**Background**

Wash bays, food plants and service vehicles leave long pressure hoses on wet floors, where people trip on them and vehicles crush them. These users need a spring-driven retractable stainless steel hose reel: an open reel, bolted down, that stores the hose and winds it in without power or a crank. Expected sales are 2,000 a year.

**Goals**

- Store 35 m of compact 3/4 inch hose (27 mm outside, least bend radius 120 mm, 25 kg full of water). At least 30 m must pull out.
- Wind the hose in while the user walks back with its end.
- Hold the hose at the length pulled out, with a holding point at least every metre. The user works this from the hose's end, and it must also free with all the hose out.
- Need no more than 150 N of pull at the reel, anywhere along the hose.
- Let the installer set the hose's exit anywhere from level to straight up.

**Constraints**

- Water, air or cleaning fluid at 80 bar and up to 90 °C. Wetted parts must bear 120 bar without yielding or leaking. Clear passage 13 mm or more.
- Inlet G1 male, hose outlet G3/4 female (ISO 228). The flexible supply line may tug the inlet with 100 N.
- Fixed by four M12 bolts to a floor or vehicle deck. The base must fit a 500 x 330 mm footing. Drum and frame may be 650 mm high, without the hose's exit guide.
- At most 42 kg without hose, for a lift by two people.
- The exit must take a 150 N hose pull from any side without lasting set.
- Hosed down daily, indoors and out.
- 10,000 full pull-outs; worn parts may be exchanged.
- Build cost at most 450 euros without hose.

The designer's answer:

**What the brief asks of the drum, spring and pipework**

The hose sets the drum, and the drum sets how many turns the spring must give. Full of water, the hose weighs 250 N. Pressure pushes any 20 mm rotating joint apart with 8 MPa x 314 mm² = 2.5 kN. The guide sees 150 N at the end of an arm.

**1. Drum: wide enough for three layers**

The drum has a 310 mm core, 540 mm flanges and 295 mm between them. Ten wraps at 29.5 mm fill a layer. Three layers, at radii of 168.5, 195.5 and 222.5 mm, hold 36.9 m if wound neatly. One extra wrap still lies 9 mm inside the rim.

A drum half as wide, with five wraps a layer, holds just under 35 m in five layers, with nothing over for uneven winding. Room for a sixth brings its flange to about 654 mm and the reel to 700 mm high, over the limit.

**2. Spring inside the core**

The spring case is 92 mm deep. Beside the drum it would set the uprights about 85 mm further apart. The base reaches 48 mm past each upright, so that a socket gets at the M12 bolts from above, and it would grow from 450 to about 535 mm, over the 500 mm footing. Inside the core only 7.5 mm of the case stands out, and its 294 mm diameter is what sets the core's size.

The strip is 0.85 x 85 mm and 22 m long, which is 12.5 kg. At 0.95 mm a coil, it makes 26 coils in the pack at the case wall and 59 on the 62 mm arbor. The difference is 33 turns: three of preload, 28 working and two in reserve.

**3. How strong the spring may be**

It gives 12 N m with the hose home and 19 N m with it out. With about 2 N m of friction, the hand pulls (12 + 2)/0.247 = 57 N at first and (19 + 2)/0.1685 = 125 N at the end.

The spring then draws the hose with (19 - 2)/0.1685 = 101 N. A full hose on a rough floor, at a friction of 0.5, needs 125 N. A spring for that would raise the hand pull to about 149 N and leave nothing for freeing the latch. So the user walks the hose back.

**4. Two mouldings do the work of bearings, latch ring and arbor**

Ball bearings would need seals, housings, a separate ratchet and a separate arbor. The cost aim speaks against them. Instead, each upright carries one acetal moulding with a bored plain bearing. The inlet one is also the latch's toothed ring; the far one is also the spring's arbor.

Drum and full hose weigh about 500 N. The far bearing, next to the spring, takes about 300 N of it: 300/(30 x 28) = 0.36 MPa. Play is 0.3 mm, and end float 0.5 mm each way.

**5. A latch worked from 30 m away**

A hand pin at the reel is no use to someone at the hose's end. A pawl on the drum therefore circles the fixed ring, which has two toothed sectors of 80° and two bare ones of 100°. Pulling out, the pawl clicks over the teeth. Eased back, it props the drum. A further pull takes it to a bare sector, where its spring straightens it.

The pawl's line of thrust passes about 50 mm from the axis, so it carries 19/0.05 = 380 N. A toothed sector points along the guide arms' middle setting, so that the pawl can leave the teeth when the hose runs out.

**6. Fluid path**

The supply enters a right-angle swivel and runs through its stem into a hollow shaft. It leaves sideways through a socket and an elbow to the hose. The narrowest bore is 15 mm. A needle thrust bearing carries the 2.5 kN. Beyond the outlet the shaft is solid, which keeps fluid from the spring.

The round wall with the highest hoop stress is the shaft's socket for the swivel: a 33.2 mm thread in 39.7 mm. At 120 bar it sees 12 x (19.85² + 16.6²)/(19.85² - 16.6²) = 68 MPa, against about 200 MPa at yield. The outlet thread, 26.4 mm in a 32 mm body, sees 64 MPa.

The hose passes through the core in a 121 mm bend.

**7. Guide that points where the installer wants**

Two pressed arms, 290 mm between centres, carry four rollers. The gap between the long rollers is 43 mm, and an 84 mm rubber bumper on the hose stops against them. Slots let the arms swing 22.5° each way. Each moulding has eight threaded inserts for four screws, so the screws can move on by an eighth turn and the arms reach any angle that clears the base.

At 15 N m an M8 screw clamps with about 9.4 kN. Eight of them, at a friction of 0.15 and a radius of 28.5 mm, hold 320 N m. The hose pull makes 150 x 0.34 = 51 N m.

A traversing guide would level the winding, but it adds a screw drive that has to live in the wet. The user levels the hose by hand.

**8. Sheet, bar and mouldings**

- Sheet and welded pieces are 304; unwelded turned pieces are 303, which cuts faster. 316 would cost more, and the brief names no salt water.
- The drum is 1.2 mm sheet, stiffened by beads and a half-round rim. In the frame's 3 mm sheet it would weigh 9 kg more, about 46 kg in all.
- Both flanges are alike, so one press tool makes 4,000 a year.

**Making**

- Base, uprights, brackets, case tabs: laser and press brake. Inside radii of one thickness, holes clear of bends.
- Flanges, arms, crossbar, bulkhead, spring case: laser blank and press. Holes pierced after forming.
- Barrel: cut flat, rolled, butt-welded.
- Shaft, outlet socket, rods, nipples, pawl screw, swivel: lathe, with milled flats and cross holes. Thread reliefs, and chamfers ahead of seals.
- Elbow: investment cast, both ports drilled and tapped.
- Hub, ring, pawl: injection moulded with draft; the two bearings are then bored cylindrical.
- Roller sleeves: cut from acetal tube. Discs beside the spring: die-cut polypropylene. Bumper halves and sealing bush: compression moulded. Pawl spring: coiled wire.
- Bought: main spring, needle bearing, circlip, guide bush, O-rings, back-up rings, inserts, edge trim, U-bolt, fasteners, hose.

**Assembly**

1. Weld socket and bulkhead to the shaft, then barrel, inlet flange, crossbar and studded far flange. Test for leaks.
2. Fit edge trim, nipples, elbow, pawl and pawl spring.
3. Load the spring into its case between two plastic discs, roll the rim shut, and bolt this cartridge to the drum.
4. Push in hub and ring; add uprights, arms and base.
5. Build the guide head and bolt it between the arms.
6. Screw in the swivel housing on its bush. Join stem and body, slide cap, bearing and circlip onto the stem, push it in and screw on the cap.
7. Connect, clamp and wind the hose, preload three turns, latch, feed the end through the guide and clamp on the bumper.

**Check against the brief**

- 35 m stored, 30 m out: met; 34 m pulls out. The 121 mm bend leaves only 1 mm, so ordinary stiffer hose won't do. The elbow's angle is set by hand and can use that up; its tolerance has to be worked out.
- Winds in as the user walks back: to be tested on a rough floor. At full length the spring's 101 N drags about 28 m of full hose; the user must carry the rest. Only the hand limits the speed. A hose let go would whip back and could strike someone. Safety here is missed: before release the drum needs a brake that limits its wind-in speed. It must take up to 19 - 2 = 17 N m, wet or dry, and leave the drum free on the way out, where freeing the latch may have only 150 - 142 = 8 N to spare. Up to a brisk walk it must leave the drum free on the way in too, as the spring's 101 N is already short of the 125 N that a full hose needs. Its kind, size and place have still to be worked out, and the model doesn't have it.
- Holding point every metre: met; a toothed sector comes every half turn, which is 0.78 m of hose on the outermost wrap and less further in.
- Frees with all hose out: to be tested. The pawl can perch on a sector's last corner; letting in a few millimetres of hose frees it.
- Pull of 150 N: met when pulling straight out, at 125 N. Freeing the latch at full length is estimated at 125 to 142 N, but up to 155 N with the arms at their slots' upper end and the head tilted back. With the latch ring unturned, that setting would miss by 5 N, so the fitting instructions must have the ring turned on by an eighth turn there, the way the arms swing up. The pawl then leaves the teeth 45° sooner, where about 30° is enough, so the hose still pulls at its full radius, at (19 + 2)/0.1685 = 125 N, to be measured. The 142 N is an estimate too near the limit to count as met; if it measures over 150 N, the ring must be turned on there too. A sideways pull adds the rollers' friction, not yet worked out.
- Exit from level to upright: met. When the screws move over, the latch ring must be reset too.
- 120 bar: yielding met, at 68 MPa in the shaft's socket and about 116 MPa in the cap that holds the swivel's stem; leakage, also at 90 °C, to be tested.
- Passage: met, 15 mm.
- Ports: met; G1 male at the swivel, G3/4 female at the elbow.
- Fluids and heat: not shown. The FKM seals must be checked against hot water and the cleaning fluid, and the acetal ring's teeth against 380 N at 90 °C.
- Supply tug of 100 N: met. At most 5.2 N m on the stem's 18.6/15 mm neck gives 14 MPa.
- Bolts and footing: met; 450 x 295 mm, M12 holes at 420 x 263 mm. A mount already drilled to a shorter pitch, such as 360 mm, must be redrilled.
- Height: met, 585 mm.
- Mass: met by estimate, about 37 kg; to be weighed.
- Guide load of 150 N: to be tested. The roller brackets stand 3.5 mm from the flange rims. A square sideways pull of about 130 N may make one rub, and from about 160 N it may set. Before release the arms must be made stiffer, or joggled less to give the rims more room. The stress in the 3 mm bridge between each arm's centre hole and slots must also be calculated.
- Daily hosing: the outside is stainless. The greased spring is carbon steel in an unsealed case, so its rusting is to be tested. If it rusts, the case needs seals or the strip must be stainless.
- 10,000 pull-outs: to be tested. The spring works at 6 x 19,000/(85 x 0.85²) = 1,860 MPa in 2,100 MPa strip, so it changes as a shut cartridge. At 88% of the strip's strength it may tire early; its maker must state its life.
- Cost: not costed; pieces and assembly must still be priced against the 450 euros. Shared flanges, double-duty mouldings and 304 serve it.

design.py (build123d, millimetres) builds the pieces and their assembly, and ends with product, the parts list, where each made piece names the folder of its shop programs. Its other words: bodies: what moves as one, the first standing still; joins: how the copies of a body hold; joints: a tree, each at 0 in the pose drawn; holds_by: the pair that keeps a setting, or hand, or load; stops: copies that meet at the end of a range; couples: gears, screws, belts and cables; followers: pushed along until they touch; springs: their two ends; cables: drawn only; order: each copy with the way it comes from, and how far; show: about six seconds of the product at work; stands: false if it is held, hung or bolted down; mounted: what a wall, door or bench holds; pushed: stays until it is moved on; in_place: wound, tied or threaded where it sits; carries: the load of its use; yearly: how many are made in a year; spec: the ratings, loads, sizes and flows of such a product. Part 1 of 2:

FILE: design.py
"""Spring-driven stainless steel hose reel for 35 m of 3/4 inch hose, 80 bar."""
from functools import cache
from math import asin, atan2, degrees, pi, radians, tan

from build123d import *


# A name that ends in _AT is a distance from the middle of the reel along the drum's axis.
AXIS_H, RATED_BAR = 315, 80
ARM_TURN, HEAD_TILT, DRUM_TURN = 132, 48, 80
M5_HOLE, M6_HOLE, M8_HOLE, M10_HOLE = 5.5, 6.6, 9, 11
M6, M6_PITCH, M8, M8_PITCH, M8_DRILL, M10, M10_PITCH, FINE_PITCH = 6, 1, 8, 1.25, 6.8, 10, 1.5, 1
G1, G34 = 33.25, 26.44  # ISO 228 pipe threads G1 and G3/4
G1_PITCH, G34_PITCH, G34_DRILL = 2.309, 1.814, 24.5
DRAFT, WALL, RIB, MOULD_R = 0.6, 3.5, 3, 1  # mouldings

# Base and uprights
BASE_L, BASE_W, BASE_H, BASE_T = 450, 295, 16, 3
BASE_TOP_W, BASE_FOOT_W, CORNER_R = 202, 32, 6
MOUNT_D, MOUNT_PITCH = 13, (263, 420)  # for M12 bolts
UPRIGHT_AT, UPRIGHT_T, UPRIGHT_R = 177, 3, 71
UPRIGHT_EDGE, EDGE_FROM, GUSSET_H, GUSSET_SLOPE, GUSSET_TOE = 14, 15, 32, 10, 8.2
FOOT_DEPTH, FOOT_HOLE_IN, FOOT_PITCH = 35, 20, 160
FOOT_SCREWS = FOOT_PITCH, 2 * (UPRIGHT_AT - FOOT_HOLE_IN), 2, 2  # the play in their holes sets the drum's end float
CENTRE_HOLE, SCREW_CIRCLE_R = 42, 28.5
CENTRE_SCREWS = SCREW_CIRCLE_R, 4, 45
INSERTS = 8  # a side, so that the four screws can be moved on by an eighth turn
SCREW_PLACES = SCREW_CIRCLE_R, INSERTS

# Guide arms
ARM_L, ARM_BIG_R, ARM_SMALL_R = 290, 73, 41
ARM_T, ARM_DEPTH, ARM_RIM_GAP, PRESS_R = 2.5, 6, 0.3, 3
BIG_DISH, SMALL_DISH = (55, 61), (18.5, 27)  # radii of floor and mouth
JOGGLE, JOGGLE_FROM, JOGGLE_TO, JOGGLE_R = 15, 219, 233, 7
ARM_BEAD_ENDS, ARM_BEAD_R, ARM_BEAD_DEPTH = ((65, 47), (245, 23)), 7, 2.5
SLOT_SWING = 180 / INSERTS  # each way: a slot reaches from one insert to the next
ARM_MIDDLE = 135  # where the arms point when the screws stand in the middle of their slots

# Guide head
BRACKET_AT, BRACKET_T, PIVOT_WASHER_T = UPRIGHT_AT - JOGGLE, 2, 2
BRACKET_W, BRACKET_L, BRACKET_R = 102, 95, 39
EAR_FROM, EAR_H, NECK_L = 32, 34, 20
ROD_D, ROD_TAP_DEPTH, ROD_DRILL_DEPTH = 16, 17, 22
ROLLER_D, ROLLER_BORE, ROLLER_GAP, SLEEVES = 25, ROD_D + 0.4, 43, 4
LONG_ROD_X, LONG_ROD_Y, LONG_ROD_L = 50, (ROLLER_GAP + ROLLER_D) / 2, 2 * (BRACKET_AT - BRACKET_T)
SHORT_ROD_X, SHORT_ROD_AT, SHORT_ROD_L = 83.5, 143, BRACKET_W - 2 * BRACKET_T
LONG_SLEEVE_L, SHORT_SLEEVE_L = LONG_ROD_L / SLEEVES - 0.5, SHORT_ROD_L - 1

# Drum
FLANGE_D, FLANGE_AT, CORE_D, DRUM_T, COLLAR_L = 540, 147.5, 310, 1.2, 20
RIM_FROM, RIM_TO, RIM_STEP, RIM_R = 251, 255, 2.5, 3.8
ROLL_D, ROLL_ROOT_R, ROLL_RISE = 8, 3, 80  # the rim's roll is pressed, and stays open at the back
TRIM_T, TRIM_LIP, WELD_GAP = 1.5, 5, 0.2
COLLAR_D, COLLAR_LEAD = CORE_D - 2 * (DRUM_T + WELD_GAP), (1, 6)  # collars and bulkhead slide into the welded barrel
BEADS, BEAD_CIRCLE_R, BEAD_L, BEAD_R, BEAD_H = 8, 205, 66, 5.5, 3
BARREL_L = 2 * (FLANGE_AT - 3.5)
OPENING_TURN, OPENING_AT, OPENING_L, OPENING_W, OPENING_SLANT = 188, 40, 100, 42, 26  # for the hose
BAR_AT, BAR_T, BAR_W, BAR_END_W, BAR_DEPTH = 142.5, 2.5, 57, 65, 9
BLEND_X, BLEND_ANGLE, BLEND_R, FADE_FROM, FADE_TO = 129, 35, 12, 122, 143  # the crossbar's edges flare and fade into its flat ends
LOOP_X, LOOP_W, LOOP_H, LOOP_SPAN, LOOP_TOP = 115, 4, 4.5, 16, 4
BULKHEAD_DEPTH, BULKHEAD_T = 18, 1.5
BULKHEAD = COLLAR_D, BULKHEAD_DEPTH, BULKHEAD_T

# Shaft and outlet
SHAFT_D, SHAFT_END_AT = 40, 180
SHAFT_HOLE = SHAFT_D + 2 * WELD_GAP
SHAFT_BORE, SHAFT_BORE_L, SIDE_HOLE = 20, 97, 19
BEARING_PLAY, END_FLOAT, JOURNAL_L, STEP_D = 0.3, 0.5, 95, 36
BULKHEAD_HOLE = STEP_D + 2 * WELD_GAP
SOCKET_DEPTH, SOCKET_THREAD_L, SOCKET_D = 20, 17, 30.75  # G1 female
ELBOW_AT, ELBOW_TURN, ELBOW_TILT, BRANCH_D, BRANCH_TO = 94, 90, 9, 32, 61
ELBOW_BEND, CROTCH_R, LEG_D, STUB_D, TAPER_L, HEEL_TO = 115, 2, 34, 36, 8, 58.5
# The elbow's sections fan round its crotch, from the stub to the leg's mouth: angle, length, width.
ELBOW_ROWS = (0, STUB_D, STUB_D), (24, 40.5, 37.5), (43, 51, 39), (58, 56.5, 39), (71, 51, 38.5), (90, 39.5, 36.5), (ELBOW_BEND, LEG_D, LEG_D)
SADDLE_FROM, STUB_BORE, STUB_BORE_L, LEG_BORE, LEG_BORE_L = 11, 23, 51, 21, 31
PORT_THREAD_L, PORT_DRILL_L = 17, 20  # G3/4 female
NIPPLE_AF, NIPPLE_HEX_L, NIPPLE_END_L = 30, 8, 16
UNION_AF, UNION_L, UNION_GAP = 30, 18, 5
FERRULE_D, FERRULE_FROM, FERRULE_TO, CRIMPS, CRIMP_L = 31, 9, 39, 8, 18
PASSAGE, HOSE_FROM, CONE_L = 15, 13, 4
SEAT_D, PORT_SEAT_D = 22.9, 28.7  # mouths of the ISO 8434-6 60 degree cones in G3/4 and G1

# Latch
RING_AT = UPRIGHT_AT - UPRIGHT_T
RING_L = RING_AT - BAR_AT - END_FLOAT
BARE_R, ROOT_R, TIP_R, ROOT_FILLET, THRUST_L = 38, 52, 57, 2.2, 1
SECTORS, TEETH, TOOTH_PITCH, TOOTH_W = 2, 5, 16, 15
RING_TURN = ARM_MIDDLE  # a toothed sector points along the arms, so the pawl is on a bare one when the hose runs out
BOSS_D, INSERT_D, INSERT_L, INSERT_HEAD_D, INSERT_HEAD_L = 18, 11, 12.7, 14.3, 1.6
PAWL_X, PAWL_L, PAWL_W, PAWL_R, PAWL_ROOT = 72, 32, 14, 11.5, 8
PAWL_TIP_R, PAWL_TAIL, PAWL_TAIL_T = 2, 15, 3
PIVOT_D, PIVOT_L, PIVOT_THREAD_L = 16, PAWL_W + 0.5, 17
PIVOT_AF, PIVOT_HEAD, PIVOT_HOLE = 19, 3.5, 10.5
BAR_HOLES = (0, SHAFT_HOLE), (PAWL_X, PIVOT_HOLE)
COIL_D, COIL_WIRE, HOOK_HOLE = 8, 0.7, 3
COIL_ENDS = (Vector(PAWL_X + PAWL_TAIL + COIL_WIRE / 2, 0, BAR_AT + (PIVOT_L + PAWL_W - PAWL_TAIL_T) / 2),
             Vector(LOOP_X + LOOP_W / 2 + COIL_WIRE, 0, BAR_AT + LOOP_H - BAR_T + COIL_WIRE))
COIL_L, COIL_FREE_L, COILS = 32, 23, 12

# Spring motor
STRIP_T, STRIP_W, STRIP_GAP, SPRING_NM = 0.85, 85, 0.1, 19  # 12 N m are left when the hose is home
PACK_TURNS, OPEN_TURNS, ARBOR_TURNS = 25, 2, 2
HOOK_R, HOOK_LEG, HOOK_SLOT, HOOK_BITE, OUTER_HOOK_W = 3, 7, 12, 1.5, 65
CASE_D, CASE_T, CASE_HOLE, CASE_PROUD, CASE_LIP, CASE_GAP = 294, 1, 82, 7.5, 12, 2
CASE_AT = FLANGE_AT + DRUM_T + CASE_PROUD
RIBS, RIB_CIRCLE_R, RIB_L, RIB_R, RIB_H = 4, 92, 70, 9, 2.5
DISC_D, DISC_T, INNER_DISC_HOLE, OUTER_DISC_HOLE = 286, 2, 43, 66
SPRING_AT = CASE_AT - CASE_T - DISC_T - END_FLOAT - STRIP_W / 2
CASE_DEPTH = 2 * (CASE_AT - SPRING_AT)
BULKHEAD_AT = CASE_AT - CASE_DEPTH - CASE_GAP - BULKHEAD_T
WINDOW_Y, WINDOW_L, WINDOW_R = HOOK_R - 0.5 + HOOK_SLOT / 2, OUTER_HOOK_W + 5, 2
TABS, TAB_FROM, TAB_CRANK, TAB_TO, TAB_W, TAB_T = 4, 105, (149, 164), 192, 20, 2
STUD_R, STUD_L, STUD_FOOT_D, TAB_HOLE = 180, 10, 7.5, 8
ARBOR_D, ARBOR_WALL, ARBOR_RIBS, RAMP_FROM, RAMP_TO, RAMP_DROP = 62, 4, (-45, 135, 225), 30, 120, 5.5
HUB_L, HUB_BASE_L, HUB_BORE, BORING_STOCK = 105, 17, 30, 0.6
SHOULDER_AT = RING_AT - HUB_L - END_FLOAT

# Swivel; heights count from the shaft's end
HOUSING_D, HOUSING_L, CAP_TO, NOSE_D, NOSE_L = 40, 13, 30, 28, 5.5
BODY_AT, BODY_D, BODY_H, BODY_FLAT, PORT_L = 232, 40, 36, 16, 18

# Inside of the swivel and its spanner flats
HOUSING_AF, NOSE_AF, FLATS_L = 38, 24, 6
HOUSING_THREAD_L, SPIGOT_D, SPIGOT_L, CAP_BORE, CAP_WALL = 15, 36, 7, 35.1, 2.5
STEM_D, STEM_PLAY, STEM_HOLE, STEM_THREAD_L, LEAD_IN = 20, 0.05, 20.5, 10, 2.5
STEM_L = BODY_AT - BODY_FLAT - SHAFT_END_AT + HOUSING_THREAD_L + 1
THRUST_D, THRUST_T, RACE_T = 35, 3, 2.75
RACE_FROM = CAP_TO - CAP_WALL - THRUST_T - RACE_T
CLIP_D, CLIP_T, CLIP_LUG, CLIP_GROOVE_D, CLIP_GROOVE_W = 24.2, 1.2, 4, 19, 1.3  # DIN 471
CLIP_GROOVE = SHAFT_END_AT + RACE_FROM - BODY_AT + BODY_FLAT
GUIDE_D, GUIDE_L, PRESS_FIT, SQUEEZE = 23, 20, 0.05, 1
SEALING_BUSH = 30.5, 24, SOCKET_DEPTH - HOUSING_THREAD_L + SQUEEZE
CORD, BACKUP_T, GROOVE_D, GROOVE_W, GROOVES = 2.5, 1.4, 24.2, 4.8, (-10.5, -4)
STEM_SEAL, GLAND_D, GLAND_L = (18, 1.5), 21, 2
GLAND_LEAD_L, GLAND_LEAD_ANGLE, GLAND_EDGE_R = 0.9, 20, 0.2  # the stem seal's lead-in, ISO 3601-2
GLAND_MOUTH_D = GLAND_D + 2 * GLAND_LEAD_L * tan(radians(GLAND_LEAD_ANGLE))
BODY_BORE, BODY_BORE_L, FLAT_TO = 21, 46, NOSE_D / 2 + 0.5
BODY_TAP_L, BODY_DRILL_L = 13, 15

# Hose and bumper
HOSE_D, HOSE_BORE, PULL_L, TURNS = 27, 19, 34000, 28
WRAPS, WRAP_PITCH, LAYER_R = 10, 29.5, CORE_D / 2 + 2.5 * HOSE_D
LAST_WRAP_R, LAST_WRAP_AT, LAST_WRAP_END = 247, WRAP_PITCH * (WRAPS - 2) / 2, -155
HOSE_AT, HOSE_DROOP, RUN_L = LAST_WRAP_AT - WRAP_PITCH, 7, 243
STRAIGHT_L, SURFACE_TURN, SURFACE_AT = 10, 209, 8  # the hose leaves its ferrule straight, and comes out on the barrel here
CLAMP_TURN, CLAMP_AT, CLAMP_SPAN, CLAMP_LEG = 237, -12, HOSE_D + M6, 12
TIP_L = 140  # the hose's end beyond the bumper
BUMPER_X, BUMPER_TURN, BUMPER_GAP = LONG_ROD_X + 26.9, 45, 1
BUMPER_D, BUMPER_RIM, BUMPER_NOSE_D, BUMPER_L = 84, 13, 34, 36
BUMPER_BORE, BUMPER_SCREW_Y, BUMPER_SEAT = 26, 27, 11
BUMPER_HEAD_D, BUMPER_NUT_AF = 10, 8.2

UP, DOWN = (Align.CENTER, Align.CENTER, Align.MIN), (Align.CENTER, Align.CENTER, Align.MAX)
CUT = Mode.SUBTRACT


def polar(r, angle):
    return Vector(r, 0).rotate(Axis.Z, angle)


def turned(*profile):
    """A solid round Z from its (diameter, z) corners."""
    with BuildPart() as part:
        with BuildSketch(Plane.XZ):
            Polygon(*[(d / 2, z) for d, z in profile])
        revolve()
    return part.part


def hexagon(flats, z0, z1):
    """A hexagon with chamfered corners."""
    with BuildPart() as part:
        with BuildSketch(Plane.XY.offset(z0)):
            RegularPolygon(flats / 2, 6, major_radius=False)
        extrude(amount=z1 - z0)
        add(turned((0, z0), (0.96 * flats, z0), (1.2 * flats, z0 + flats / 14), (1.2 * flats, z1 - flats / 14), (0.96 * flats, z1), (0, z1)), mode=Mode.INTERSECT)
    return part.part


def folded(start, end, outline, t):
    """A flange folded square, downward, from an edge of a plate that lies to its right under z = 0. The outline starts where the bend ends."""
    along = Vector(end) - Vector(start)
    with BuildPart() as part:
        with BuildSketch(Plane.XZ):
            Rectangle(along.length, t, align=(Align.MIN, Align.MAX))
        revolve(axis=Axis((0, 0, -2 * t), (-1, 0, 0)), revolution_arc=90)
        with BuildSketch(Plane((0, t, -2 * t), x_dir=(1, 0, 0), z_dir=(0, 1, 0))):
            add(outline)
        extrude(amount=t)
    return Plane(start, x_dir=along, z_dir=(0, 0, 1)) * part.part


def bead(length, radius, height, skin):
    """The form of a round-ended bead along X, pressed up from z = 0 and grown by skin."""
    with BuildPart() as part:
        with BuildSketch(Plane.XY.offset(height - radius)):
            SlotCenterToCenter(length, 2 * (radius + skin))
            split(bisect_by=Plane.XZ)
        revolve(axis=Axis((0, 0, height - radius), (1, 0, 0)))
        split(bisect_by=Plane.XY.offset(skin - 0.5))
        with Locations((0, 0, skin)):
            Box(length + 2 * radius + 7, 2 * radius + 7, 0.5, align=DOWN)
        fillet(part.faces().filter_by(Plane.XY).sort_by(Axis.Z)[-1].inner_wires()[0].edges(), PRESS_R - skin)
    return part.part


def make_base():
    low, high = BASE_T / 2, BASE_H - BASE_T / 2
    half = [(BASE_TOP_W / 2, high), (BASE_W / 2 - BASE_FOOT_W, low), (BASE_W / 2, low)]
    with BuildPart() as part:
        with BuildSketch(Plane.XZ):
            with BuildLine():
                FilletPolyline([(-x, z) for x, z in half[::-1]] + half, radius=1.5 * BASE_T)
            trace(line_width=BASE_T)
        extrude(amount=BASE_L / 2, both=True)
        fillet([e for e in part.edges().filter_by(Axis.Z) if abs(e.center().X) > BASE_W / 2 - 1], CORNER_R)
        with GridLocations(*MOUNT_PITCH, 2, 2):
            Hole(MOUNT_D / 2)
        with GridLocations(*FOOT_SCREWS):
            Hole(M10_HOLE / 2)
    return part.part


def make_upright():
    """X points from the axis down to the foot. The gussets stand on the base."""
    bend = 2 * UPRIGHT_T
    foot_x, foot_y = AXIS_H - BASE_H - bend, BASE_TOP_W / 2 - bend - 2
    top, bottom = (EDGE_FROM, UPRIGHT_R + 2), (foot_x - 2, foot_y + 2)
    length = (Vector(bottom) - Vector(top)).length + GUSSET_TOE
    with BuildSketch() as edge:
        low, high = UPRIGHT_EDGE - bend, FOOT_DEPTH - bend
        Polygon((0, 0), (length, 0), (length, high), (length - GUSSET_H, high), (length - GUSSET_H - GUSSET_SLOPE, low), (0, low))
        fillet(edge.vertices().filter_by(lambda v: v.Y > 1), CORNER_R / 2)
    with BuildSketch() as foot:
        Rectangle(2 * foot_y, FOOT_DEPTH - bend, align=Align.MIN)
        fillet(foot.vertices().group_by(Axis.Y)[-1], CORNER_R / 2)
        with Locations((foot_y, FOOT_HOLE_IN - bend)), GridLocations(FOOT_PITCH, 0, 2, 1):
            Circle(M10_HOLE / 2, mode=CUT)
    with BuildPart() as part:
        with BuildSketch():
            Polygon((0, 0), (foot_x, 0), (foot_x, foot_y), bottom, top, (0, UPRIGHT_R))
            mirror(about=Plane.XZ)
            Circle(UPRIGHT_R)
            Circle(CENTRE_HOLE / 2, mode=CUT)
            with PolarLocations(*SCREW_PLACES):
                Circle(M8_HOLE / 2, mode=CUT)
        extrude(amount=-UPRIGHT_T)
        mirror(add(folded(top, bottom, edge.sketch, UPRIGHT_T)), about=Plane.XZ)
        add(folded((foot_x, foot_y), (foot_x, -foot_y), foot.sketch, UPRIGHT_T))
    return part.part


def joggle_line(z, skin, y_at=lambda x: 0, ends=(-ARM_BIG_R - 30, ARM_L + ARM_SMALL_R + 30)):
    """A line along the arm at height z, with the step down to the small end."""
    shift = skin * tan(radians(Vector(JOGGLE_TO - JOGGLE_FROM, JOGGLE).get_angle(Vector(1, 0)) / 2))
    points = [(ends[0], z), (JOGGLE_FROM + shift, z), (JOGGLE_TO + shift, z - JOGGLE), (ends[1], z - JOGGLE)]
    with BuildLine() as line:
        FilletPolyline([(x, y_at(x), h + skin) for x, h in points], radius=[JOGGLE_R + skin, JOGGLE_R - skin])
    return line.wire()


def under_joggle(z, skin=0):
    with BuildPart() as part:
        with BuildLine():
            add(line := joggle_line(z, skin))
            Polyline(line @ 0, line @ 0 - (0, 0, 60), line @ 1 - (0, 0, 60), line @ 1)
        extrude(Face(part.pending_edges_as_wire), ARM_BIG_R + 30, both=True)
    return part.part


def arm_outline(grow):
    lean = degrees(asin((ARM_BIG_R - ARM_SMALL_R) / ARM_L))
    with BuildSketch() as outline:
        with BuildLine():
            side = Line(polar(ARM_BIG_R + grow, 90 - lean), polar(ARM_SMALL_R + grow, 90 - lean) + (ARM_L, 0))
            JernArc(side @ 0, -(side % 0), ARM_BIG_R + grow, 90 + lean)
            JernArc(side @ 1, side % 1, ARM_SMALL_R + grow, lean - 90)
            mirror(about=Plane.XZ)
        make_face()
    return outline.sketch


def arm_form(skin):
    """The solid under the arm's inner face, grown by skin."""
    (x0, y0), (x1, y1) = ARM_BEAD_ENDS
    path = joggle_line(ARM_DEPTH, 0, lambda x: y0 + (y1 - y0) * (x - x0) / (x1 - x0), (x0, x1))
    with BuildPart() as groove:
        for end in (0, 1):
            with BuildSketch(Plane(path @ end, x_dir=Vector(0, 0, 1).cross(path % end), z_dir=path % end), mode=Mode.PRIVATE) as section:
                with Locations((0, ARM_BEAD_R + ARM_T - ARM_BEAD_DEPTH)):
                    Circle(ARM_BEAD_R + ARM_T - skin)
                Rectangle(4 * ARM_BEAD_R, 2 * ARM_T + 2, mode=Mode.INTERSECT)
            half = section.sketch.split(Plane(path @ end, z_dir=Vector(0, 0, 1).cross(path % end)), Keep.BOTTOM if end else Keep.TOP)
            revolve(half, Axis(path @ end, (0, 0, 1)), 180)
            if not end:
                sweep(section.sketch, path)
    with BuildPart() as part:
        extrude(arm_outline(skin - ARM_T), 2 * JOGGLE, both=True)
        add(under_joggle(ARM_DEPTH, skin), mode=Mode.INTERSECT)
        walls = [f for f in part.faces() if abs(f.normal_at().Z) < 0.01]
        fillet([e for f in walls for e in f.edges() if e.bounding_box().min.Z > -JOGGLE], PRESS_R + skin)
        add([groove.part, groove.part.mirror(Plane.XZ)], mode=CUT)
        fillet(part.edges(Select.NEW), ARM_T + skin)
        for x, z, (floor, mouth) in ((0, 0, BIG_DISH), (ARM_L, -JOGGLE, SMALL_DISH)):
            slope = (mouth - floor) / ARM_DEPTH
            floor += (ARM_T - skin) * ((1 + slope**2) ** 0.5 - slope)
            with Locations((x, 0, z + skin)):
                Cone(floor, floor + slope * (ARM_DEPTH + 1), ARM_DEPTH + 1, align=UP, mode=CUT)
            rings = part.edges(Select.LAST).filter_by(GeomType.CIRCLE).sort_by(Axis.Z)
            fillet(rings[-1], PRESS_R + skin)
            fillet(rings[0], PRESS_R + ARM_T - skin)
    return part.part

def make_guide_arm():
    with BuildPart() as trim:
        add(under_joggle(ARM_RIM_GAP))
        Cylinder(BIG_DISH[1], 4 * JOGGLE, mode=CUT)
        with Locations((ARM_L, 0)):
            Cylinder(SMALL_DISH[1], 4 * JOGGLE, mode=CUT)
    slot = SlotArc(CenterArc((0, 0), SCREW_CIRCLE_R, -SLOT_SWING, 2 * SLOT_SWING), M8_HOLE)
    with BuildPart() as part:
        add(arm_form(ARM_T))
        add(arm_form(0), mode=CUT)
        add(trim, mode=CUT)
        with BuildSketch():
            Circle(CENTRE_HOLE / 2)
            with PolarLocations(0, 4):
                add(slot)
            with Locations((ARM_L, 0)):
                Circle(M10_HOLE / 2)
        extrude(amount=2 * JOGGLE, both=True, mode=CUT)
    return part.part


def make_roller_bracket():
    edge = BRACKET_W / 2 - 2 * BRACKET_T
    with BuildSketch() as ear:
        Polygon((0, 0), (BRACKET_L - EAR_FROM, 0), (BRACKET_L - EAR_FROM, EAR_H), (0, 2.5 * BRACKET_T))
        fillet(ear.vertices().sort_by(Axis.Y)[-1], BRACKET_L - SHORT_ROD_X)
        with Locations((SHORT_ROD_X - EAR_FROM, BRACKET_AT - SHORT_ROD_AT - 2 * BRACKET_T)):
            Circle(M8_HOLE / 2, mode=CUT)
    with BuildPart() as part:
        with BuildSketch():
            Polygon((0, 0), (BRACKET_L, 0), (BRACKET_L, edge), (EAR_FROM - 2, edge), (NECK_L, BRACKET_R), (0, BRACKET_R))
            mirror(about=Plane.XZ)
            Circle(BRACKET_R)
            Circle(M10_HOLE / 2, mode=CUT)
            with Locations((LONG_ROD_X, LONG_ROD_Y), (LONG_ROD_X, -LONG_ROD_Y)):
                Circle(M8_HOLE / 2, mode=CUT)
        extrude(amount=-BRACKET_T)
        mirror(add(folded((EAR_FROM, edge), (BRACKET_L, edge), ear.sketch, BRACKET_T)), about=Plane.XZ)
    return part.part


def rod(length):
    with BuildPart() as part:
        Cylinder(ROD_D / 2, length / 2, align=UP)
        chamfer(part.edges().sort_by(Axis.Z)[-1], 0.5)
        with Locations((0, 0, length / 2)):
            CounterBoreHole(M8_DRILL / 2, M8 / 2, ROD_TAP_DEPTH, ROD_DRILL_DEPTH)
        mirror(about=Plane.XY)
    return part.part


def ring(outside, bore, length, align=(Align.CENTER,) * 3):
    with BuildPart() as part:
        Cylinder(outside / 2, length, align=align)
        Hole(bore / 2)
    return part.part


def make_long_rod():
    return rod(LONG_ROD_L)


def make_short_rod():
    return rod(SHORT_ROD_L)


def make_cross_roller():
    return ring(ROLLER_D, ROLLER_BORE, LONG_SLEEVE_L)


def make_side_roller():
    return ring(ROLLER_D, ROLLER_BORE, SHORT_SLEEVE_L)


def flange(collar_l):
    """Both flanges are alike. The hose lies under z = 0, and the rim's edge stands back from it by the step. The collar's end is turned in to find the barrel."""
    mid, roll_r, (lead_in, lead_l) = DRUM_T / 2, (ROLL_D - DRUM_T) / 2, COLLAR_LEAD
    collar, step = COLLAR_D / 2 - mid, RIM_STEP + mid
    end = collar - lead_in * (collar_l - COLLAR_L + lead_l) / lead_l, -collar_l
    root = (FLANGE_D - ROLL_D) / 2 - polar(ROLL_ROOT_R + roll_r, ROLL_RISE).Y, step
    with BuildPart() as part:
        with BuildSketch(Plane.XZ):
            with BuildLine():
                FilletPolyline(end, (collar, lead_l - COLLAR_L), (collar, mid), (RIM_FROM, mid), (RIM_TO, step), root, radius=RIM_R)
                rise = JernArc(root, (1, 0), ROLL_ROOT_R, ROLL_RISE)
                roll = JernArc(rise @ 1, rise % 1, roll_r, -90 - ROLL_RISE)
                Line(roll @ 1, (FLANGE_D / 2 - mid, RIM_STEP))
            trace(line_width=DRUM_T)
        revolve()
        with PolarLocations(BEAD_CIRCLE_R, BEADS, 180 / BEADS):
            add(bead(BEAD_L, BEAD_R, BEAD_H, DRUM_T))
            add(bead(BEAD_L, BEAD_R, BEAD_H, 0), mode=CUT)
    return part.part


def make_flange():
    return flange(COLLAR_L)


def hose_opening(grow):
    """A slot that lies on a helix round the barrel."""
    r, run = (CORE_D - DRUM_T) / 2, polar(OPENING_L, OPENING_SLANT)
    path = Edge.make_helix(2 * pi * r * run.Y / run.X, run.Y, r, lefthand=True)
    with BuildPart() as part:
        for end in (0, 1):
            outward = polar(1, -end * degrees(run.X / r))
            with BuildSketch(Plane(path @ end, x_dir=outward, z_dir=path % end), mode=Mode.PRIVATE) as section:
                Rectangle(16, OPENING_W + 2 * grow)
            half = section.sketch.split(Plane(path @ end, z_dir=outward.cross(path % end)), Keep.BOTTOM if end else Keep.TOP)
            revolve(half, Axis(path @ end, outward), 180)
            if not end:
                sweep(section.sketch, path, is_frenet=True)
    return Pos(0, 0, OPENING_AT - run.Y / 2) * part.part.rotate(Axis.Z, OPENING_TURN + degrees(run.X / r) / 2)


@cache
def make_barrel():
    with BuildPart() as part:
        add(ring(CORE_D, CORE_D - 2 * DRUM_T, BARREL_L))
        add(hose_opening(0), mode=CUT)
        with Locations(CLAMP), GridLocations(CLAMP_SPAN, 0, 2, 1):
            Cylinder(M6_HOLE / 2, 4 * DRUM_T, mode=CUT)
    return part.part


def make_edge_trim():
    """It keeps the hose off the cut edge of the barrel's opening."""
    with BuildPart() as part:
        add(ring(CORE_D + 2 * TRIM_T, CORE_D - 2 * (DRUM_T + TRIM_T), BARREL_L))
        add(hose_opening(TRIM_LIP), mode=Mode.INTERSECT)
        add([hose_opening(-TRIM_T), make_barrel()], mode=CUT)
    return part.part


def bar_form(skin):
    """The solid under the crossbar, grown by skin. Its sides flare out past the strip's edges toward both ends."""
    side = Vector(BLEND_X + (BAR_T - skin) * tan(radians(BLEND_ANGLE / 2)), BAR_W / 2 - BAR_T + skin)
    flare = Vector(CORE_D / 2 + BAR_DEPTH, side.Y + (CORE_D / 2 + BAR_DEPTH - side.X) * tan(radians(BLEND_ANGLE)))
    with BuildPart() as part:
        with BuildSketch(Plane.XY.offset(skin - BAR_T)) as plan:
            Polygon((0, 0), (flare.X, 0), flare, side, (0, side.Y))
            fillet(plan.vertices().sort_by_distance(side)[0], BLEND_R - skin)
            mirror(about=Plane.XZ)
            mirror(about=Plane.YZ)
        extrude(amount=-2 * BAR_DEPTH - skin)
        fillet(part.edges().group_by(Axis.Z)[-1].filter_by(Axis.Y, reverse=True), PRESS_R + skin)
    return part.part


def loop_form(skin):
    """The solid under the lanced loop, grown by skin."""
    shift = skin * tan(atan2(2 * LOOP_H, LOOP_SPAN - LOOP_TOP) / 2)
    foot, crown = (LOOP_SPAN / 2 + shift, skin - BAR_T), (LOOP_TOP / 2 + shift, skin - BAR_T + LOOP_H)
    with BuildPart() as part:
        with BuildSketch(Plane.YZ.offset(LOOP_X)) as section:
            Polygon((0, -BAR_DEPTH), (LOOP_SPAN, -BAR_DEPTH), (LOOP_SPAN, foot[1]), foot, crown, (0, crown[1]))
            fillet(section.vertices().sort_by_distance(foot)[0], 2 * BAR_T - skin)
            fillet(section.vertices().sort_by_distance(crown)[0], BAR_T + skin)
            mirror(about=Plane.YZ)
        extrude(amount=LOOP_W / 2, both=True)
    return part.part


def bar_outline(grow):
    with BuildSketch() as outline:
        Circle(COLLAR_D / 2 - DRUM_T - WELD_GAP + grow)
        Rectangle(2 * CORE_D, BAR_END_W + 2 * grow, mode=Mode.INTERSECT)
    return outline.sketch


def make_crossbar():
    """A pressed strip whose turned-down edges blend out into flat ends. It carries the shaft, the pawl's pivot and a lanced loop for the pawl's spring."""
    with BuildPart() as part:
        add([bar_form(BAR_T), loop_form(BAR_T)])
        add([bar_form(0), loop_form(0)], mode=CUT)
        extrude(bar_outline(0), BAR_DEPTH, both=True, mode=Mode.INTERSECT)
        with BuildSketch(Plane.XZ):
            Polygon((FADE_FROM, -BAR_DEPTH), (CORE_D / 2, -BAR_DEPTH), (FADE_TO, -BAR_T))
            mirror(about=Plane.YZ)
        extrude(amount=BAR_END_W, both=True, mode=CUT)
        for x, d in BAR_HOLES:
            with Locations((x, 0)):
                Hole(d / 2)
    return part.part


def pan_form(d, depth, t, skin):
    """The room inside a drawn pan, grown by skin. The outside of its floor is z = 0."""
    with BuildPart() as part:
        with Locations((0, 0, skin - t)):
            Cylinder(d / 2 - t + skin, depth - t + skin, align=DOWN)
        fillet(part.edges().sort_by(Axis.Z)[-1], PRESS_R + skin)
    return part.part


def make_bulkhead():
    """It closes the barrel toward the spring and carries the shaft's far end."""
    with BuildPart() as part:
        add(pan_form(*BULKHEAD, BULKHEAD_T))
        add(pan_form(*BULKHEAD, 0), mode=CUT)
        Hole(BULKHEAD_HOLE / 2)
    return part.part


def make_shaft():
    """Both journals run greased. The bulkhead sits on the step, against its shoulder. Beyond the outlet the shaft is solid, so the spring stays dry."""
    end, journal, bar = SHAFT_END_AT, SHAFT_D - BEARING_PLAY, BAR_AT
    tail, pin = -SHOULDER_AT - JOURNAL_L, HUB_BORE - BEARING_PLAY
    with BuildPart() as part:
        add(turned((0, tail), (pin - 2, tail), (pin, tail + 1), (pin, -SHOULDER_AT), (STEP_D, -SHOULDER_AT), (STEP_D, -BULKHEAD_AT), (SHAFT_D, -BULKHEAD_AT),
                   (SHAFT_D, bar), (journal, bar + 0.4), (journal, end - 1), (journal - 2, end), (0, end)))
        with Locations((0, 0, end)):
            CounterBoreHole(SOCKET_D / 2, G1 / 2, SOCKET_THREAD_L, SOCKET_DEPTH)
            Hole(SHAFT_BORE / 2, SHAFT_BORE_L)
        with Locations((0, 0, ELBOW_AT)):
            Cylinder(SIDE_HOLE / 2, SHAFT_D, rotation=(0, 90, 0), align=UP, mode=CUT)
    return part.part


def make_outlet_socket():
    """The reel's G3/4 female outlet. Its saddle is welded over the side hole of the shaft, which runs along Y."""
    with BuildPart() as part:
        add(turned((0, SADDLE_FROM), (BRANCH_D, SADDLE_FROM), (BRANCH_D, BRANCH_TO - 0.5), (BRANCH_D - 1, BRANCH_TO), (0, BRANCH_TO)))
        with Locations((0, 0, BRANCH_TO)):
            CounterBoreHole(G34_DRILL / 2, G34 / 2, PORT_THREAD_L, PORT_DRILL_L)
            Hole(SIDE_HOLE / 2)
        Cylinder(SHAFT_D / 2, 2 * BRANCH_D, rotation=(90, 0, 0), mode=CUT)
    return part.part


def elbow_body():
    """It swells from the neck at z = 0 to a full heel, and tapers to the leg. The leg leans back, so that the hose meets the barrel in one wide bend."""
    with BuildPart() as part:
        for angle, length, width in ELBOW_ROWS:
            with BuildSketch(elbow_section(angle, length)):
                Ellipse(length / 2, width / 2)
                split(bisect_by=Plane.XZ)
        loft()
        mirror(about=Plane.XZ)
        Cone(BRANCH_D / 2, STUB_D / 2, TAPER_L, align=UP)
        split(bisect_by=Plane.XY.offset(HEEL_TO), keep=Keep.BOTTOM)  # where the gate is ground off
    return part.part


def elbow_section(angle, length):
    return Pos(CROTCH_R + STUB_D / 2, 0, TAPER_L) * Rot(0, angle, 0) * Pos(-CROTCH_R - length / 2, 0)


def stub_core():
    with BuildPart() as part:
        Cylinder(STUB_BORE / 2, STUB_BORE_L, align=UP)
        fillet(part.edges().sort_by(Axis.Z)[-1], STUB_BORE / 2 - 3)
    return part.part


def make_elbow():
    """An investment casting, G3/4 female at both ends."""
    with BuildPart() as part:
        add(elbow_body())
        add(stub_core(), mode=CUT)
        with Locations(FAR, OUTLET):
            CounterBoreHole(G34_DRILL / 2, G34 / 2, PORT_THREAD_L, PORT_DRILL_L)
        with Locations(OUTLET):
            Cylinder(LEG_BORE / 2, LEG_BORE_L, align=DOWN, mode=CUT)
    return part.part


def make_nipple():
    """G3/4 at both ends, set in locking thread sealant. One joins socket and elbow; the other takes the hose union on its cone seat."""
    with BuildPart() as part:
        add(hexagon(NIPPLE_AF, 0, NIPPLE_HEX_L))
        with Locations(FAR, Pos(0, 0, NIPPLE_HEX_L)):
            add(turned(*stud(G34, G34_PITCH, NIPPLE_END_L)))
        with Locations((0, 0, NIPPLE_HEX_L + NIPPLE_END_L)):
            CounterSinkHole(PASSAGE / 2, SEAT_D / 2, counter_sink_angle=60)
    return part.part


def stud(d, pitch, length):
    """The (diameter, z) corners of a male thread on a shoulder at z = 0, with its relief and chamfer."""
    deep = round(0.7 * pitch, 1)
    root, relief = d - 2 * deep, round(1.5 * pitch)
    return [(0, 0), (root, 0), (root, relief), (d, relief), (d, length - deep), (root, length), (0, length)]


def drafted(sketch, z0, z1):
    """A sketch extruded from z0 to z1, shrinking by the mould's draft."""
    with BuildPart() as part:
        with BuildSketch(Plane.XY.offset(z0)):
            add(sketch)
        extrude(amount=z1 - z0, dir=(0, 0, 1))
        draft(part.faces().filter_by(Plane.XY, reverse=True), Plane((0, 0, z0), z_dir=(0, 0, z1 - z0)), DRAFT)
    return part.part


def core_pin(d, z0, z1):
    """A moulded hole that has its size at z0 and opens toward z1."""
    return turned((0, z0), (d, z0), (d + 2 * abs(z1 - z0) * tan(radians(DRAFT)), z1), (0, z1))


def corners(sketch):
    """Where the edges of a sketch meet at an angle."""
    loops = [wire.order_edges() for wire in sketch.wires()]
    points = [b @ 0 for edges in loops for a, b in zip(edges, edges[1:] + edges[:1]) if (a % 1).get_angle(b % 0) > 20]
    return [sketch.vertices().sort_by_distance(point)[0] for point in points]


def bosses(shrink=0):
    with BuildSketch() as sketch, PolarLocations(*SCREW_PLACES):
        Circle(BOSS_D / 2 - shrink)
    return sketch.sketch


def screw_bosses(core_r):
    with BuildSketch() as sketch:
        Circle(core_r)
        add(bosses())
        fillet(corners(sketch), MOULD_R)
    return sketch.sketch


def insert_form(depth):
    """The head lies flush and bears on the upright, so that the screw clamps metal only."""
    end = INSERT_D - 2 * depth * tan(radians(DRAFT))
    return turned((0, 0), (INSERT_HEAD_D, 0), (INSERT_HEAD_D, -INSERT_HEAD_L), (INSERT_D, -INSERT_HEAD_L), (end, -depth), (0, -depth))


def with_insert_seats(body, depth):
    with BuildPart() as part:
        add(body)
        with PolarLocations(*SCREW_PLACES):
            add(insert_form(depth), mode=CUT)
    return part.part


def make_ratchet_ring():
    """The inlet-side bearing. Two toothed sectors lock the drum; the two bare ones free the pawl.
    The teeth's backs rise at 18 degrees and each sector ends in square steps, so that a pawl left leaning by the rewind slides off when the hose is pulled."""
    first, rib, tube_r, face = -TEETH * TOOTH_PITCH / 2, degrees(RIB / 2 / BARE_R), SHAFT_D / 2 + RIB, THRUST_L - RING_L
    with BuildSketch() as rack:
        Circle(BARE_R)
        with PolarLocations(0, SECTORS):
            Polygon((0, 0), *[polar(r, first + (k + a) * TOOTH_PITCH) for k in range(TEETH) for a, r in enumerate((ROOT_R, TIP_R))])
        roots = [polar(ROOT_R, first + k * TOOTH_PITCH + 360 * s / SECTORS) for k in range(1, TEETH) for s in range(SECTORS)]
        fillet([rack.vertices().sort_by_distance(root)[0] for root in roots], ROOT_FILLET)
        fillet(corners(rack), MOULD_R)
    with BuildSketch() as pockets:
        Circle(BARE_R - RIB)
        Circle(tube_r - 0.3, mode=CUT)
        with PolarLocations(*SCREW_PLACES):
            Rectangle(BOSS_D, RIB, mode=CUT)
        with PolarLocations(0, SECTORS), PolarLocations(0, TEETH, first, TEETH * TOOTH_PITCH):  # a rib stands behind each tooth's face
            Polygon(polar(BARE_R, rib), polar(ROOT_R - RIB + 0.5, rib), polar(TIP_R - RIB - 1, TOOTH_PITCH - rib), polar(BARE_R, TOOTH_PITCH - rib))
        fillet(corners(pockets), MOULD_R)
    with BuildPart() as part:
        add(drafted(rack.sketch, face, face + TOOTH_W))
        add(drafted(screw_bosses(tube_r), face + TOOTH_W, 0))
        add([drafted(pocket, face, face + TOOTH_W - RIB) for pocket in pockets.faces()], mode=CUT)
        with Locations((0, 0, face)):
            Cylinder(tube_r - 0.5, THRUST_L, align=DOWN)  # only this collar meets the crossbar
        Hole(SHAFT_D / 2)
    return with_insert_seats(part.part, -face - TOOTH_W)


def make_pawl():
    """The tip points along -X, at the drum's axis, and beds in the round root of a tooth; the spring hooks into the tail."""
    with BuildSketch() as nose:
        with BuildLine():
            flank = Line((0, PAWL_ROOT / 2), (PAWL_TIP_R - PAWL_L, PAWL_TIP_R))
            TangentArc(flank @ 1, (PAWL_TIP_R - PAWL_L, -PAWL_TIP_R), tangent=flank % 1)
            Polyline((PAWL_TIP_R - PAWL_L, -PAWL_TIP_R), (0, -PAWL_ROOT / 2), flank @ 0)
        make_face()
        Circle(PAWL_R)
        fillet(corners(nose), 2 * MOULD_R)
    with BuildSketch() as tail:
        SlotCenterPoint((PAWL_TAIL / 2, 0), (PAWL_TAIL, 0), 3 * HOOK_HOLE)
    with BuildPart() as part:
        add([drafted(nose.sketch, PAWL_W, 0), drafted(tail.sketch, PAWL_W, PAWL_W - PAWL_TAIL_T)])
        add(core_pin(PIVOT_D + BEARING_PLAY, PAWL_W, 0), mode=CUT)
        with Locations((PAWL_TAIL, 0)):
            Hole(HOOK_HOLE / 2)
    return part.part


def make_pawl_screw():
    with BuildPart() as part:
        Cylinder(PIVOT_D / 2, PIVOT_L, align=UP)
        add(hexagon(PIVOT_AF, PIVOT_L, PIVOT_L + PIVOT_HEAD))
        add(turned(*stud(M10, M10_PITCH, PIVOT_THREAD_L)), rotation=(180, 0, 0))
    return part.part


def make_pawl_spring():
    """A tension spring of spring-temper wire, drawn as a tube from hook to hook: one passes through the pawl's tail, the other through the crossbar's loop."""
    return ring(COIL_D, COIL_D - 2 * COIL_WIRE, COIL_L, UP)


def hub_bore():
    """As moulded. Boring leaves a cylindrical bearing next to the upright, so that the drum's weight doesn't hang on the arbor."""
    return core_pin(HUB_BORE - BORING_STOCK, WALL - HUB_BASE_L, -HUB_L)


def hub_moulding():
    """The far bearing, inside the fixed arbor whose lip takes the spring's inner hook. Turned backward, the hook climbs the ramp and slips."""
    outer, mid = ARBOR_D / 2, (ARBOR_D - ARBOR_WALL) / 2
    lip = degrees(asin(HOOK_BITE / mid))
    with BuildSketch() as hollow:
        Circle(outer + 1 - WALL)
        add(bosses(0.5), mode=CUT)
    with BuildSketch() as arbor:
        with BuildLine():
            wall = CenterArc((0, 0), mid, lip, RAMP_TO - lip - 360)
            TangentArc(wall @ 1, polar(mid - RAMP_DROP, RAMP_FROM), tangent=wall % 1)
        trace(line_width=ARBOR_WALL)
        with PolarLocations((mid - RAMP_DROP) / 2, 1, RAMP_FROM):
            SlotCenterToCenter(mid - RAMP_DROP, ARBOR_WALL + 0.1)
        for turn in ARBOR_RIBS:
            Rectangle(mid, RIB, turn, (Align.MIN, Align.CENTER))
        Circle(HUB_BORE / 2 + WALL)
        fillet(corners(arbor), MOULD_R)
    with BuildPart() as part:
        add(drafted(screw_bosses(outer + 1), -HUB_BASE_L, 0))
        add(drafted(hollow.sketch, 0, WALL - HUB_BASE_L), mode=CUT)
        add(drafted(arbor.sketch, -HUB_BASE_L, -HUB_L))
        add(hub_bore(), mode=CUT)
    return with_insert_seats(part.part, HUB_BASE_L - RIB)


def make_spring_hub():
    with BuildPart() as part:
        add(hub_moulding())
        Hole(HUB_BORE / 2)
    return part.part


def spring_crossings():
    """Where the strip's middle crosses the X axis, half turn by half turn: on the arbor, in the open, and in the pack at the case wall."""
    step = (STRIP_T + STRIP_GAP) / 2
    first, arbor = (ARBOR_D - ARBOR_WALL) / 2 + HOOK_R, (ARBOR_D + STRIP_T) / 2
    last, wall = (CASE_D - CASE_T) / 2 - HOOK_R, (CASE_D - STRIP_T) / 2 - CASE_T
    wound = [arbor + step * (k - 1) if k % 2 else first + step * k for k in range(2 * ARBOR_TURNS + 1)]
    pack = [wall - step * (k - 1) if k % 2 else last - step * k for k in range(2 * PACK_TURNS, -1, -1)]
    free = [round(wound[-1] * (pack[0] / wound[-1]) ** (k / (2 * OPEN_TURNS))) for k in range(1, 2 * OPEN_TURNS)]
    return [r * (-1) ** k for k, r in enumerate(wound + free + pack)]

def make_main_spring():
    """A spring maker supplies it prestressed, greased and banded. Its annealed ends hook into arbor and case. Of its 33 turns, three are preload.
    The band holds it smaller than the case, and is drawn off once the narrowed outer hook is through the case's window."""
    xs = spring_crossings()
    with BuildPart() as part:
        with BuildSketch():
            with BuildLine():
                for a, b in zip(xs, xs[1:]):
                    JernArc((a, 0), (0, -a), abs(a - b) / 2, -180)
            trace(line_width=STRIP_T)
        extrude(amount=STRIP_W / 2, both=True)
        for x, way, width in ((xs[0], 1, STRIP_W), (xs[-1], -1, OUTER_HOOK_W)):
            with BuildSketch():
                with BuildLine():
                    hook = JernArc((x, 0), (0, way), HOOK_R, 180)
                    Line(hook @ 1, hook @ 1 - (0, way * HOOK_LEG))
                trace(line_width=STRIP_T)
            extrude(amount=width / 2, both=True)
    return part.part


def case_form(skin, depth):
    with BuildPart() as part:
        add(pan_form(CASE_D, depth, CASE_T, skin))
        with Locations((0, 0, -CASE_T)), PolarLocations(RIB_CIRCLE_R, RIBS, 45):
            add(bead(RIB_L, RIB_R, RIB_H, skin))
    return part.part


def spring_case(depth, lip=0):
    wall_to = depth - (PRESS_R + CASE_T if lip else 0)
    with BuildPart() as part:
        add(case_form(CASE_T, wall_to))
        add(case_form(0, wall_to), mode=CUT)
        if lip:
            with BuildSketch(Plane.XZ):
                with BuildLine():
                    bend = JernArc(((CASE_D - CASE_T) / 2, -wall_to), (0, -1), PRESS_R + CASE_T / 2, -90)
                    Line(bend @ 1, (CASE_D / 2 - lip, CASE_T / 2 - depth))
                trace(line_width=CASE_T)
            revolve()
        Hole(CASE_HOLE / 2)
        with BuildSketch(Plane.YZ.offset(CASE_D / 2)), Locations((-WINDOW_Y, -CASE_DEPTH / 2)):
            RectangleRounded(HOOK_SLOT, WINDOW_L, WINDOW_R)
        extrude(amount=-3 * CASE_T, mode=CUT)
    return part.part


def make_spring_case():
    """Once the spring is in, the rim is rolled over the inner separator: the motor is fitted and changed as a shut cartridge.
    The outer hook hangs in a window, so that the rim stays a closed hoop round the spring's pack."""
    return spring_case(CASE_DEPTH, CASE_LIP)


def make_case_tab():
    """It steps down from the case's floor to the flange, which lies under z = 0."""
    low, high = TAB_T / 2, CASE_PROUD + TAB_T / 2
    with BuildPart() as part:
        with BuildSketch(Plane.XZ):
            with BuildLine():
                FilletPolyline((TAB_FROM, high), (TAB_CRANK[0], high), (TAB_CRANK[1], low), (TAB_TO, low), radius=1.5 * TAB_T)
            trace(line_width=TAB_T)
        extrude(amount=TAB_W / 2, both=True)
        ends = part.edges().filter_by(Axis.Z).group_by(Axis.X)
        fillet(ends[0] + ends[-1], CORNER_R / 2)
        with Locations((STUD_R, 0)):
            Hole(TAB_HOLE / 2)
    return part.part


def make_inner_separator():
    return ring(DISC_D, INNER_DISC_HOLE, DISC_T, UP)


def make_outer_separator():
    return ring(DISC_D, OUTER_DISC_HOLE, DISC_T, UP)


def spanner_flats(flats, top):
    """What the mill takes off two sides, down from a height."""
    with BuildPart() as part, Locations((0, 0, top)), GridLocations(flats + 10, 0, 2, 1):
        Box(10, HOUSING_D, FLATS_L, align=DOWN)
    return part.part


def make_swivel_housing():
    """It screws into the shaft (G1) and turns with it. Both of its threads take threadlocker."""
    with BuildPart() as part:
        Cylinder(HOUSING_D / 2, HOUSING_L, align=UP)
        chamfer(part.edges().filter_by(GeomType.CIRCLE), 0.5)
        add(spanner_flats(HOUSING_AF, HOUSING_L), mode=CUT)
        add(turned(*stud(G1, G1_PITCH, HOUSING_THREAD_L)), rotation=(180, 0, 0))
        with Locations((0, 0, HOUSING_L)):
            add(turned(*stud(SPIGOT_D, FINE_PITCH, SPIGOT_L)))
        with Locations((0, 0, HOUSING_L + SPIGOT_L)):
            CounterBoreHole(STEM_HOLE / 2, GUIDE_D / 2, GUIDE_L)
        with Locations([(0, 0, z) for z in GROOVES]):
            Cylinder(GROOVE_D / 2, GROOVE_W, mode=CUT)
    return part.part


def make_swivel_cap():
    """It holds the greased needle bearing that takes the pressure's push on the stem, 2.5 kN."""
    with BuildPart() as part:
        with Locations((0, 0, HOUSING_L)):
            Cylinder(HOUSING_D / 2, CAP_TO - HOUSING_L, align=UP)
            chamfer(part.edges().sort_by(Axis.Z)[-1], 1)
            Cylinder(CAP_BORE / 2, CAP_TO - HOUSING_L - CAP_WALL, align=UP, mode=CUT)
            Cylinder(SPIGOT_D / 2, SPIGOT_L + 1, align=UP, mode=CUT)
            Hole(STEM_HOLE / 2)
        add(spanner_flats(HOUSING_AF, CAP_TO), mode=CUT)
    return part.part


def make_swivel_stem():
    """It screws into the body, with threadlocker, up to its collar at z = 0. An O-ring lies in the thread's relief."""
    d = STEM_D - STEM_PLAY
    with BuildPart() as part:
        add(turned((0, 0), (NOSE_D - 2, 0), (NOSE_D, -1), (NOSE_D, -NOSE_L), (d, -NOSE_L), (d, LEAD_IN - STEM_L), (d - 1.5, -STEM_L), (0, -STEM_L)))
        add(spanner_flats(NOSE_AF, 0), mode=CUT)
        add(turned(*stud(STEM_D, FINE_PITCH, STEM_THREAD_L)))
        Hole(PASSAGE / 2)
        with Locations((0, 0, CLIP_GROOVE)):
            add(ring(NOSE_D, CLIP_GROOVE_D, CLIP_GROOVE_W, DOWN), mode=CUT)
    return part.part


def make_swivel_body():
    """The G1 male inlet points along Z; the stem enters through the flat on +Y, which stops under the sealing shoulder."""
    top = BODY_H / 2
    with BuildPart() as part:
        Cylinder(BODY_D / 2, BODY_H)
        chamfer(part.edges().filter_by(GeomType.CIRCLE), 0.5)
        with Locations((0, 0, top)):
            add(turned(*stud(G1, G1_PITCH, PORT_L)))
        with Locations((0, 0, top + PORT_L)):
            CounterSinkHole(BODY_BORE / 2, PORT_SEAT_D / 2, BODY_BORE_L, 60)
        with Locations((0, 0, top + PORT_L - BODY_BORE_L)):
            Cone(0, BODY_BORE / 2, BODY_BORE / 2 * tan(radians(20)), align=DOWN, mode=CUT)
        with Locations((0, BODY_FLAT, FLAT_TO)):
            Box(BODY_D, BODY_D, BODY_H, align=(Align.CENTER, Align.MIN, Align.MAX), mode=CUT)
        with Locations(Plane.ZX.offset(BODY_FLAT)):
            CounterBoreHole((STEM_D - FINE_PITCH) / 2, STEM_D / 2, BODY_TAP_L, BODY_DRILL_L)
            add(turned((0, 0), (GLAND_MOUTH_D, 0), (GLAND_D, -GLAND_LEAD_L), (GLAND_D, -GLAND_L), (0, -GLAND_L)), mode=CUT)
        lead_in = part.faces().filter_by(GeomType.CONE).sort_by(Axis.Y)[-1]
        fillet(lead_in.edges().filter_by(GeomType.CIRCLE), GLAND_EDGE_R)
    return part.part


def make_sealing_bush():
    return ring(*SEALING_BUSH, UP)


def make_bumper_half():
    """Hard rubber, 90 Shore A; the hose runs along X. One screw's head and the other's nut sit in each half."""
    with BuildPart() as part:
        with BuildSketch() as section:
            Polygon((0, BUMPER_BORE / 2), (BUMPER_L / 2, BUMPER_BORE / 2), (BUMPER_L / 2, BUMPER_NOSE_D / 2), (BUMPER_RIM / 2, BUMPER_D / 2), (0, BUMPER_D / 2))
            mirror(about=Plane.YZ)
            fillet(section.vertices().filter_by(lambda v: v.Y > BUMPER_BORE / 2), 2)
        revolve(axis=Axis.X, revolution_arc=180)
        split(bisect_by=Plane.XY.offset(BUMPER_GAP / 2))
        with GridLocations(0, 2 * BUMPER_SCREW_Y, 1, 2):
            Hole(M5_HOLE / 2)
        with BuildSketch(Plane.XY.offset(BUMPER_SEAT)):
            with Locations((0, BUMPER_SCREW_Y)):
                Circle(BUMPER_HEAD_D / 2)
            with Locations((0, -BUMPER_SCREW_Y)):
                RegularPolygon(BUMPER_NUT_AF / 2, 6, major_radius=False)
        extrude(amount=BUMPER_D / 2, mode=CUT)
    return part.part


def make_hose_union():
    """The G3/4 union nut, cone, tail and crimped ferrule on the hose's inner end; z = 0 is the nipple's end."""
    grip, nose = UNION_GAP - NIPPLE_END_L, SEAT_D - 2 * CONE_L * tan(radians(30))
    with BuildPart() as part:
        add(hexagon(UNION_AF, grip, grip + UNION_L))
        Cylinder(G34 / 2, -grip, align=DOWN, mode=CUT)
        add(turned((0, -CONE_L), (nose, -CONE_L), (SEAT_D, 0), (SEAT_D, FERRULE_FROM), (FERRULE_D - 2, FERRULE_FROM), (FERRULE_D, FERRULE_FROM + 1), (FERRULE_D, FERRULE_TO), (0, FERRULE_TO)))
        with Locations((0, 0, FERRULE_TO)):
            add(ring(HOSE_D, HOSE_BORE, FERRULE_TO - HOSE_FROM, DOWN), mode=CUT)
        with PolarLocations(FERRULE_D / 2, CRIMPS), Locations((0, 0, (FERRULE_FROM + FERRULE_TO) / 2)):
            Box(1.4, 10, CRIMP_L, mode=CUT)
        Hole(PASSAGE / 2)
    return part.part
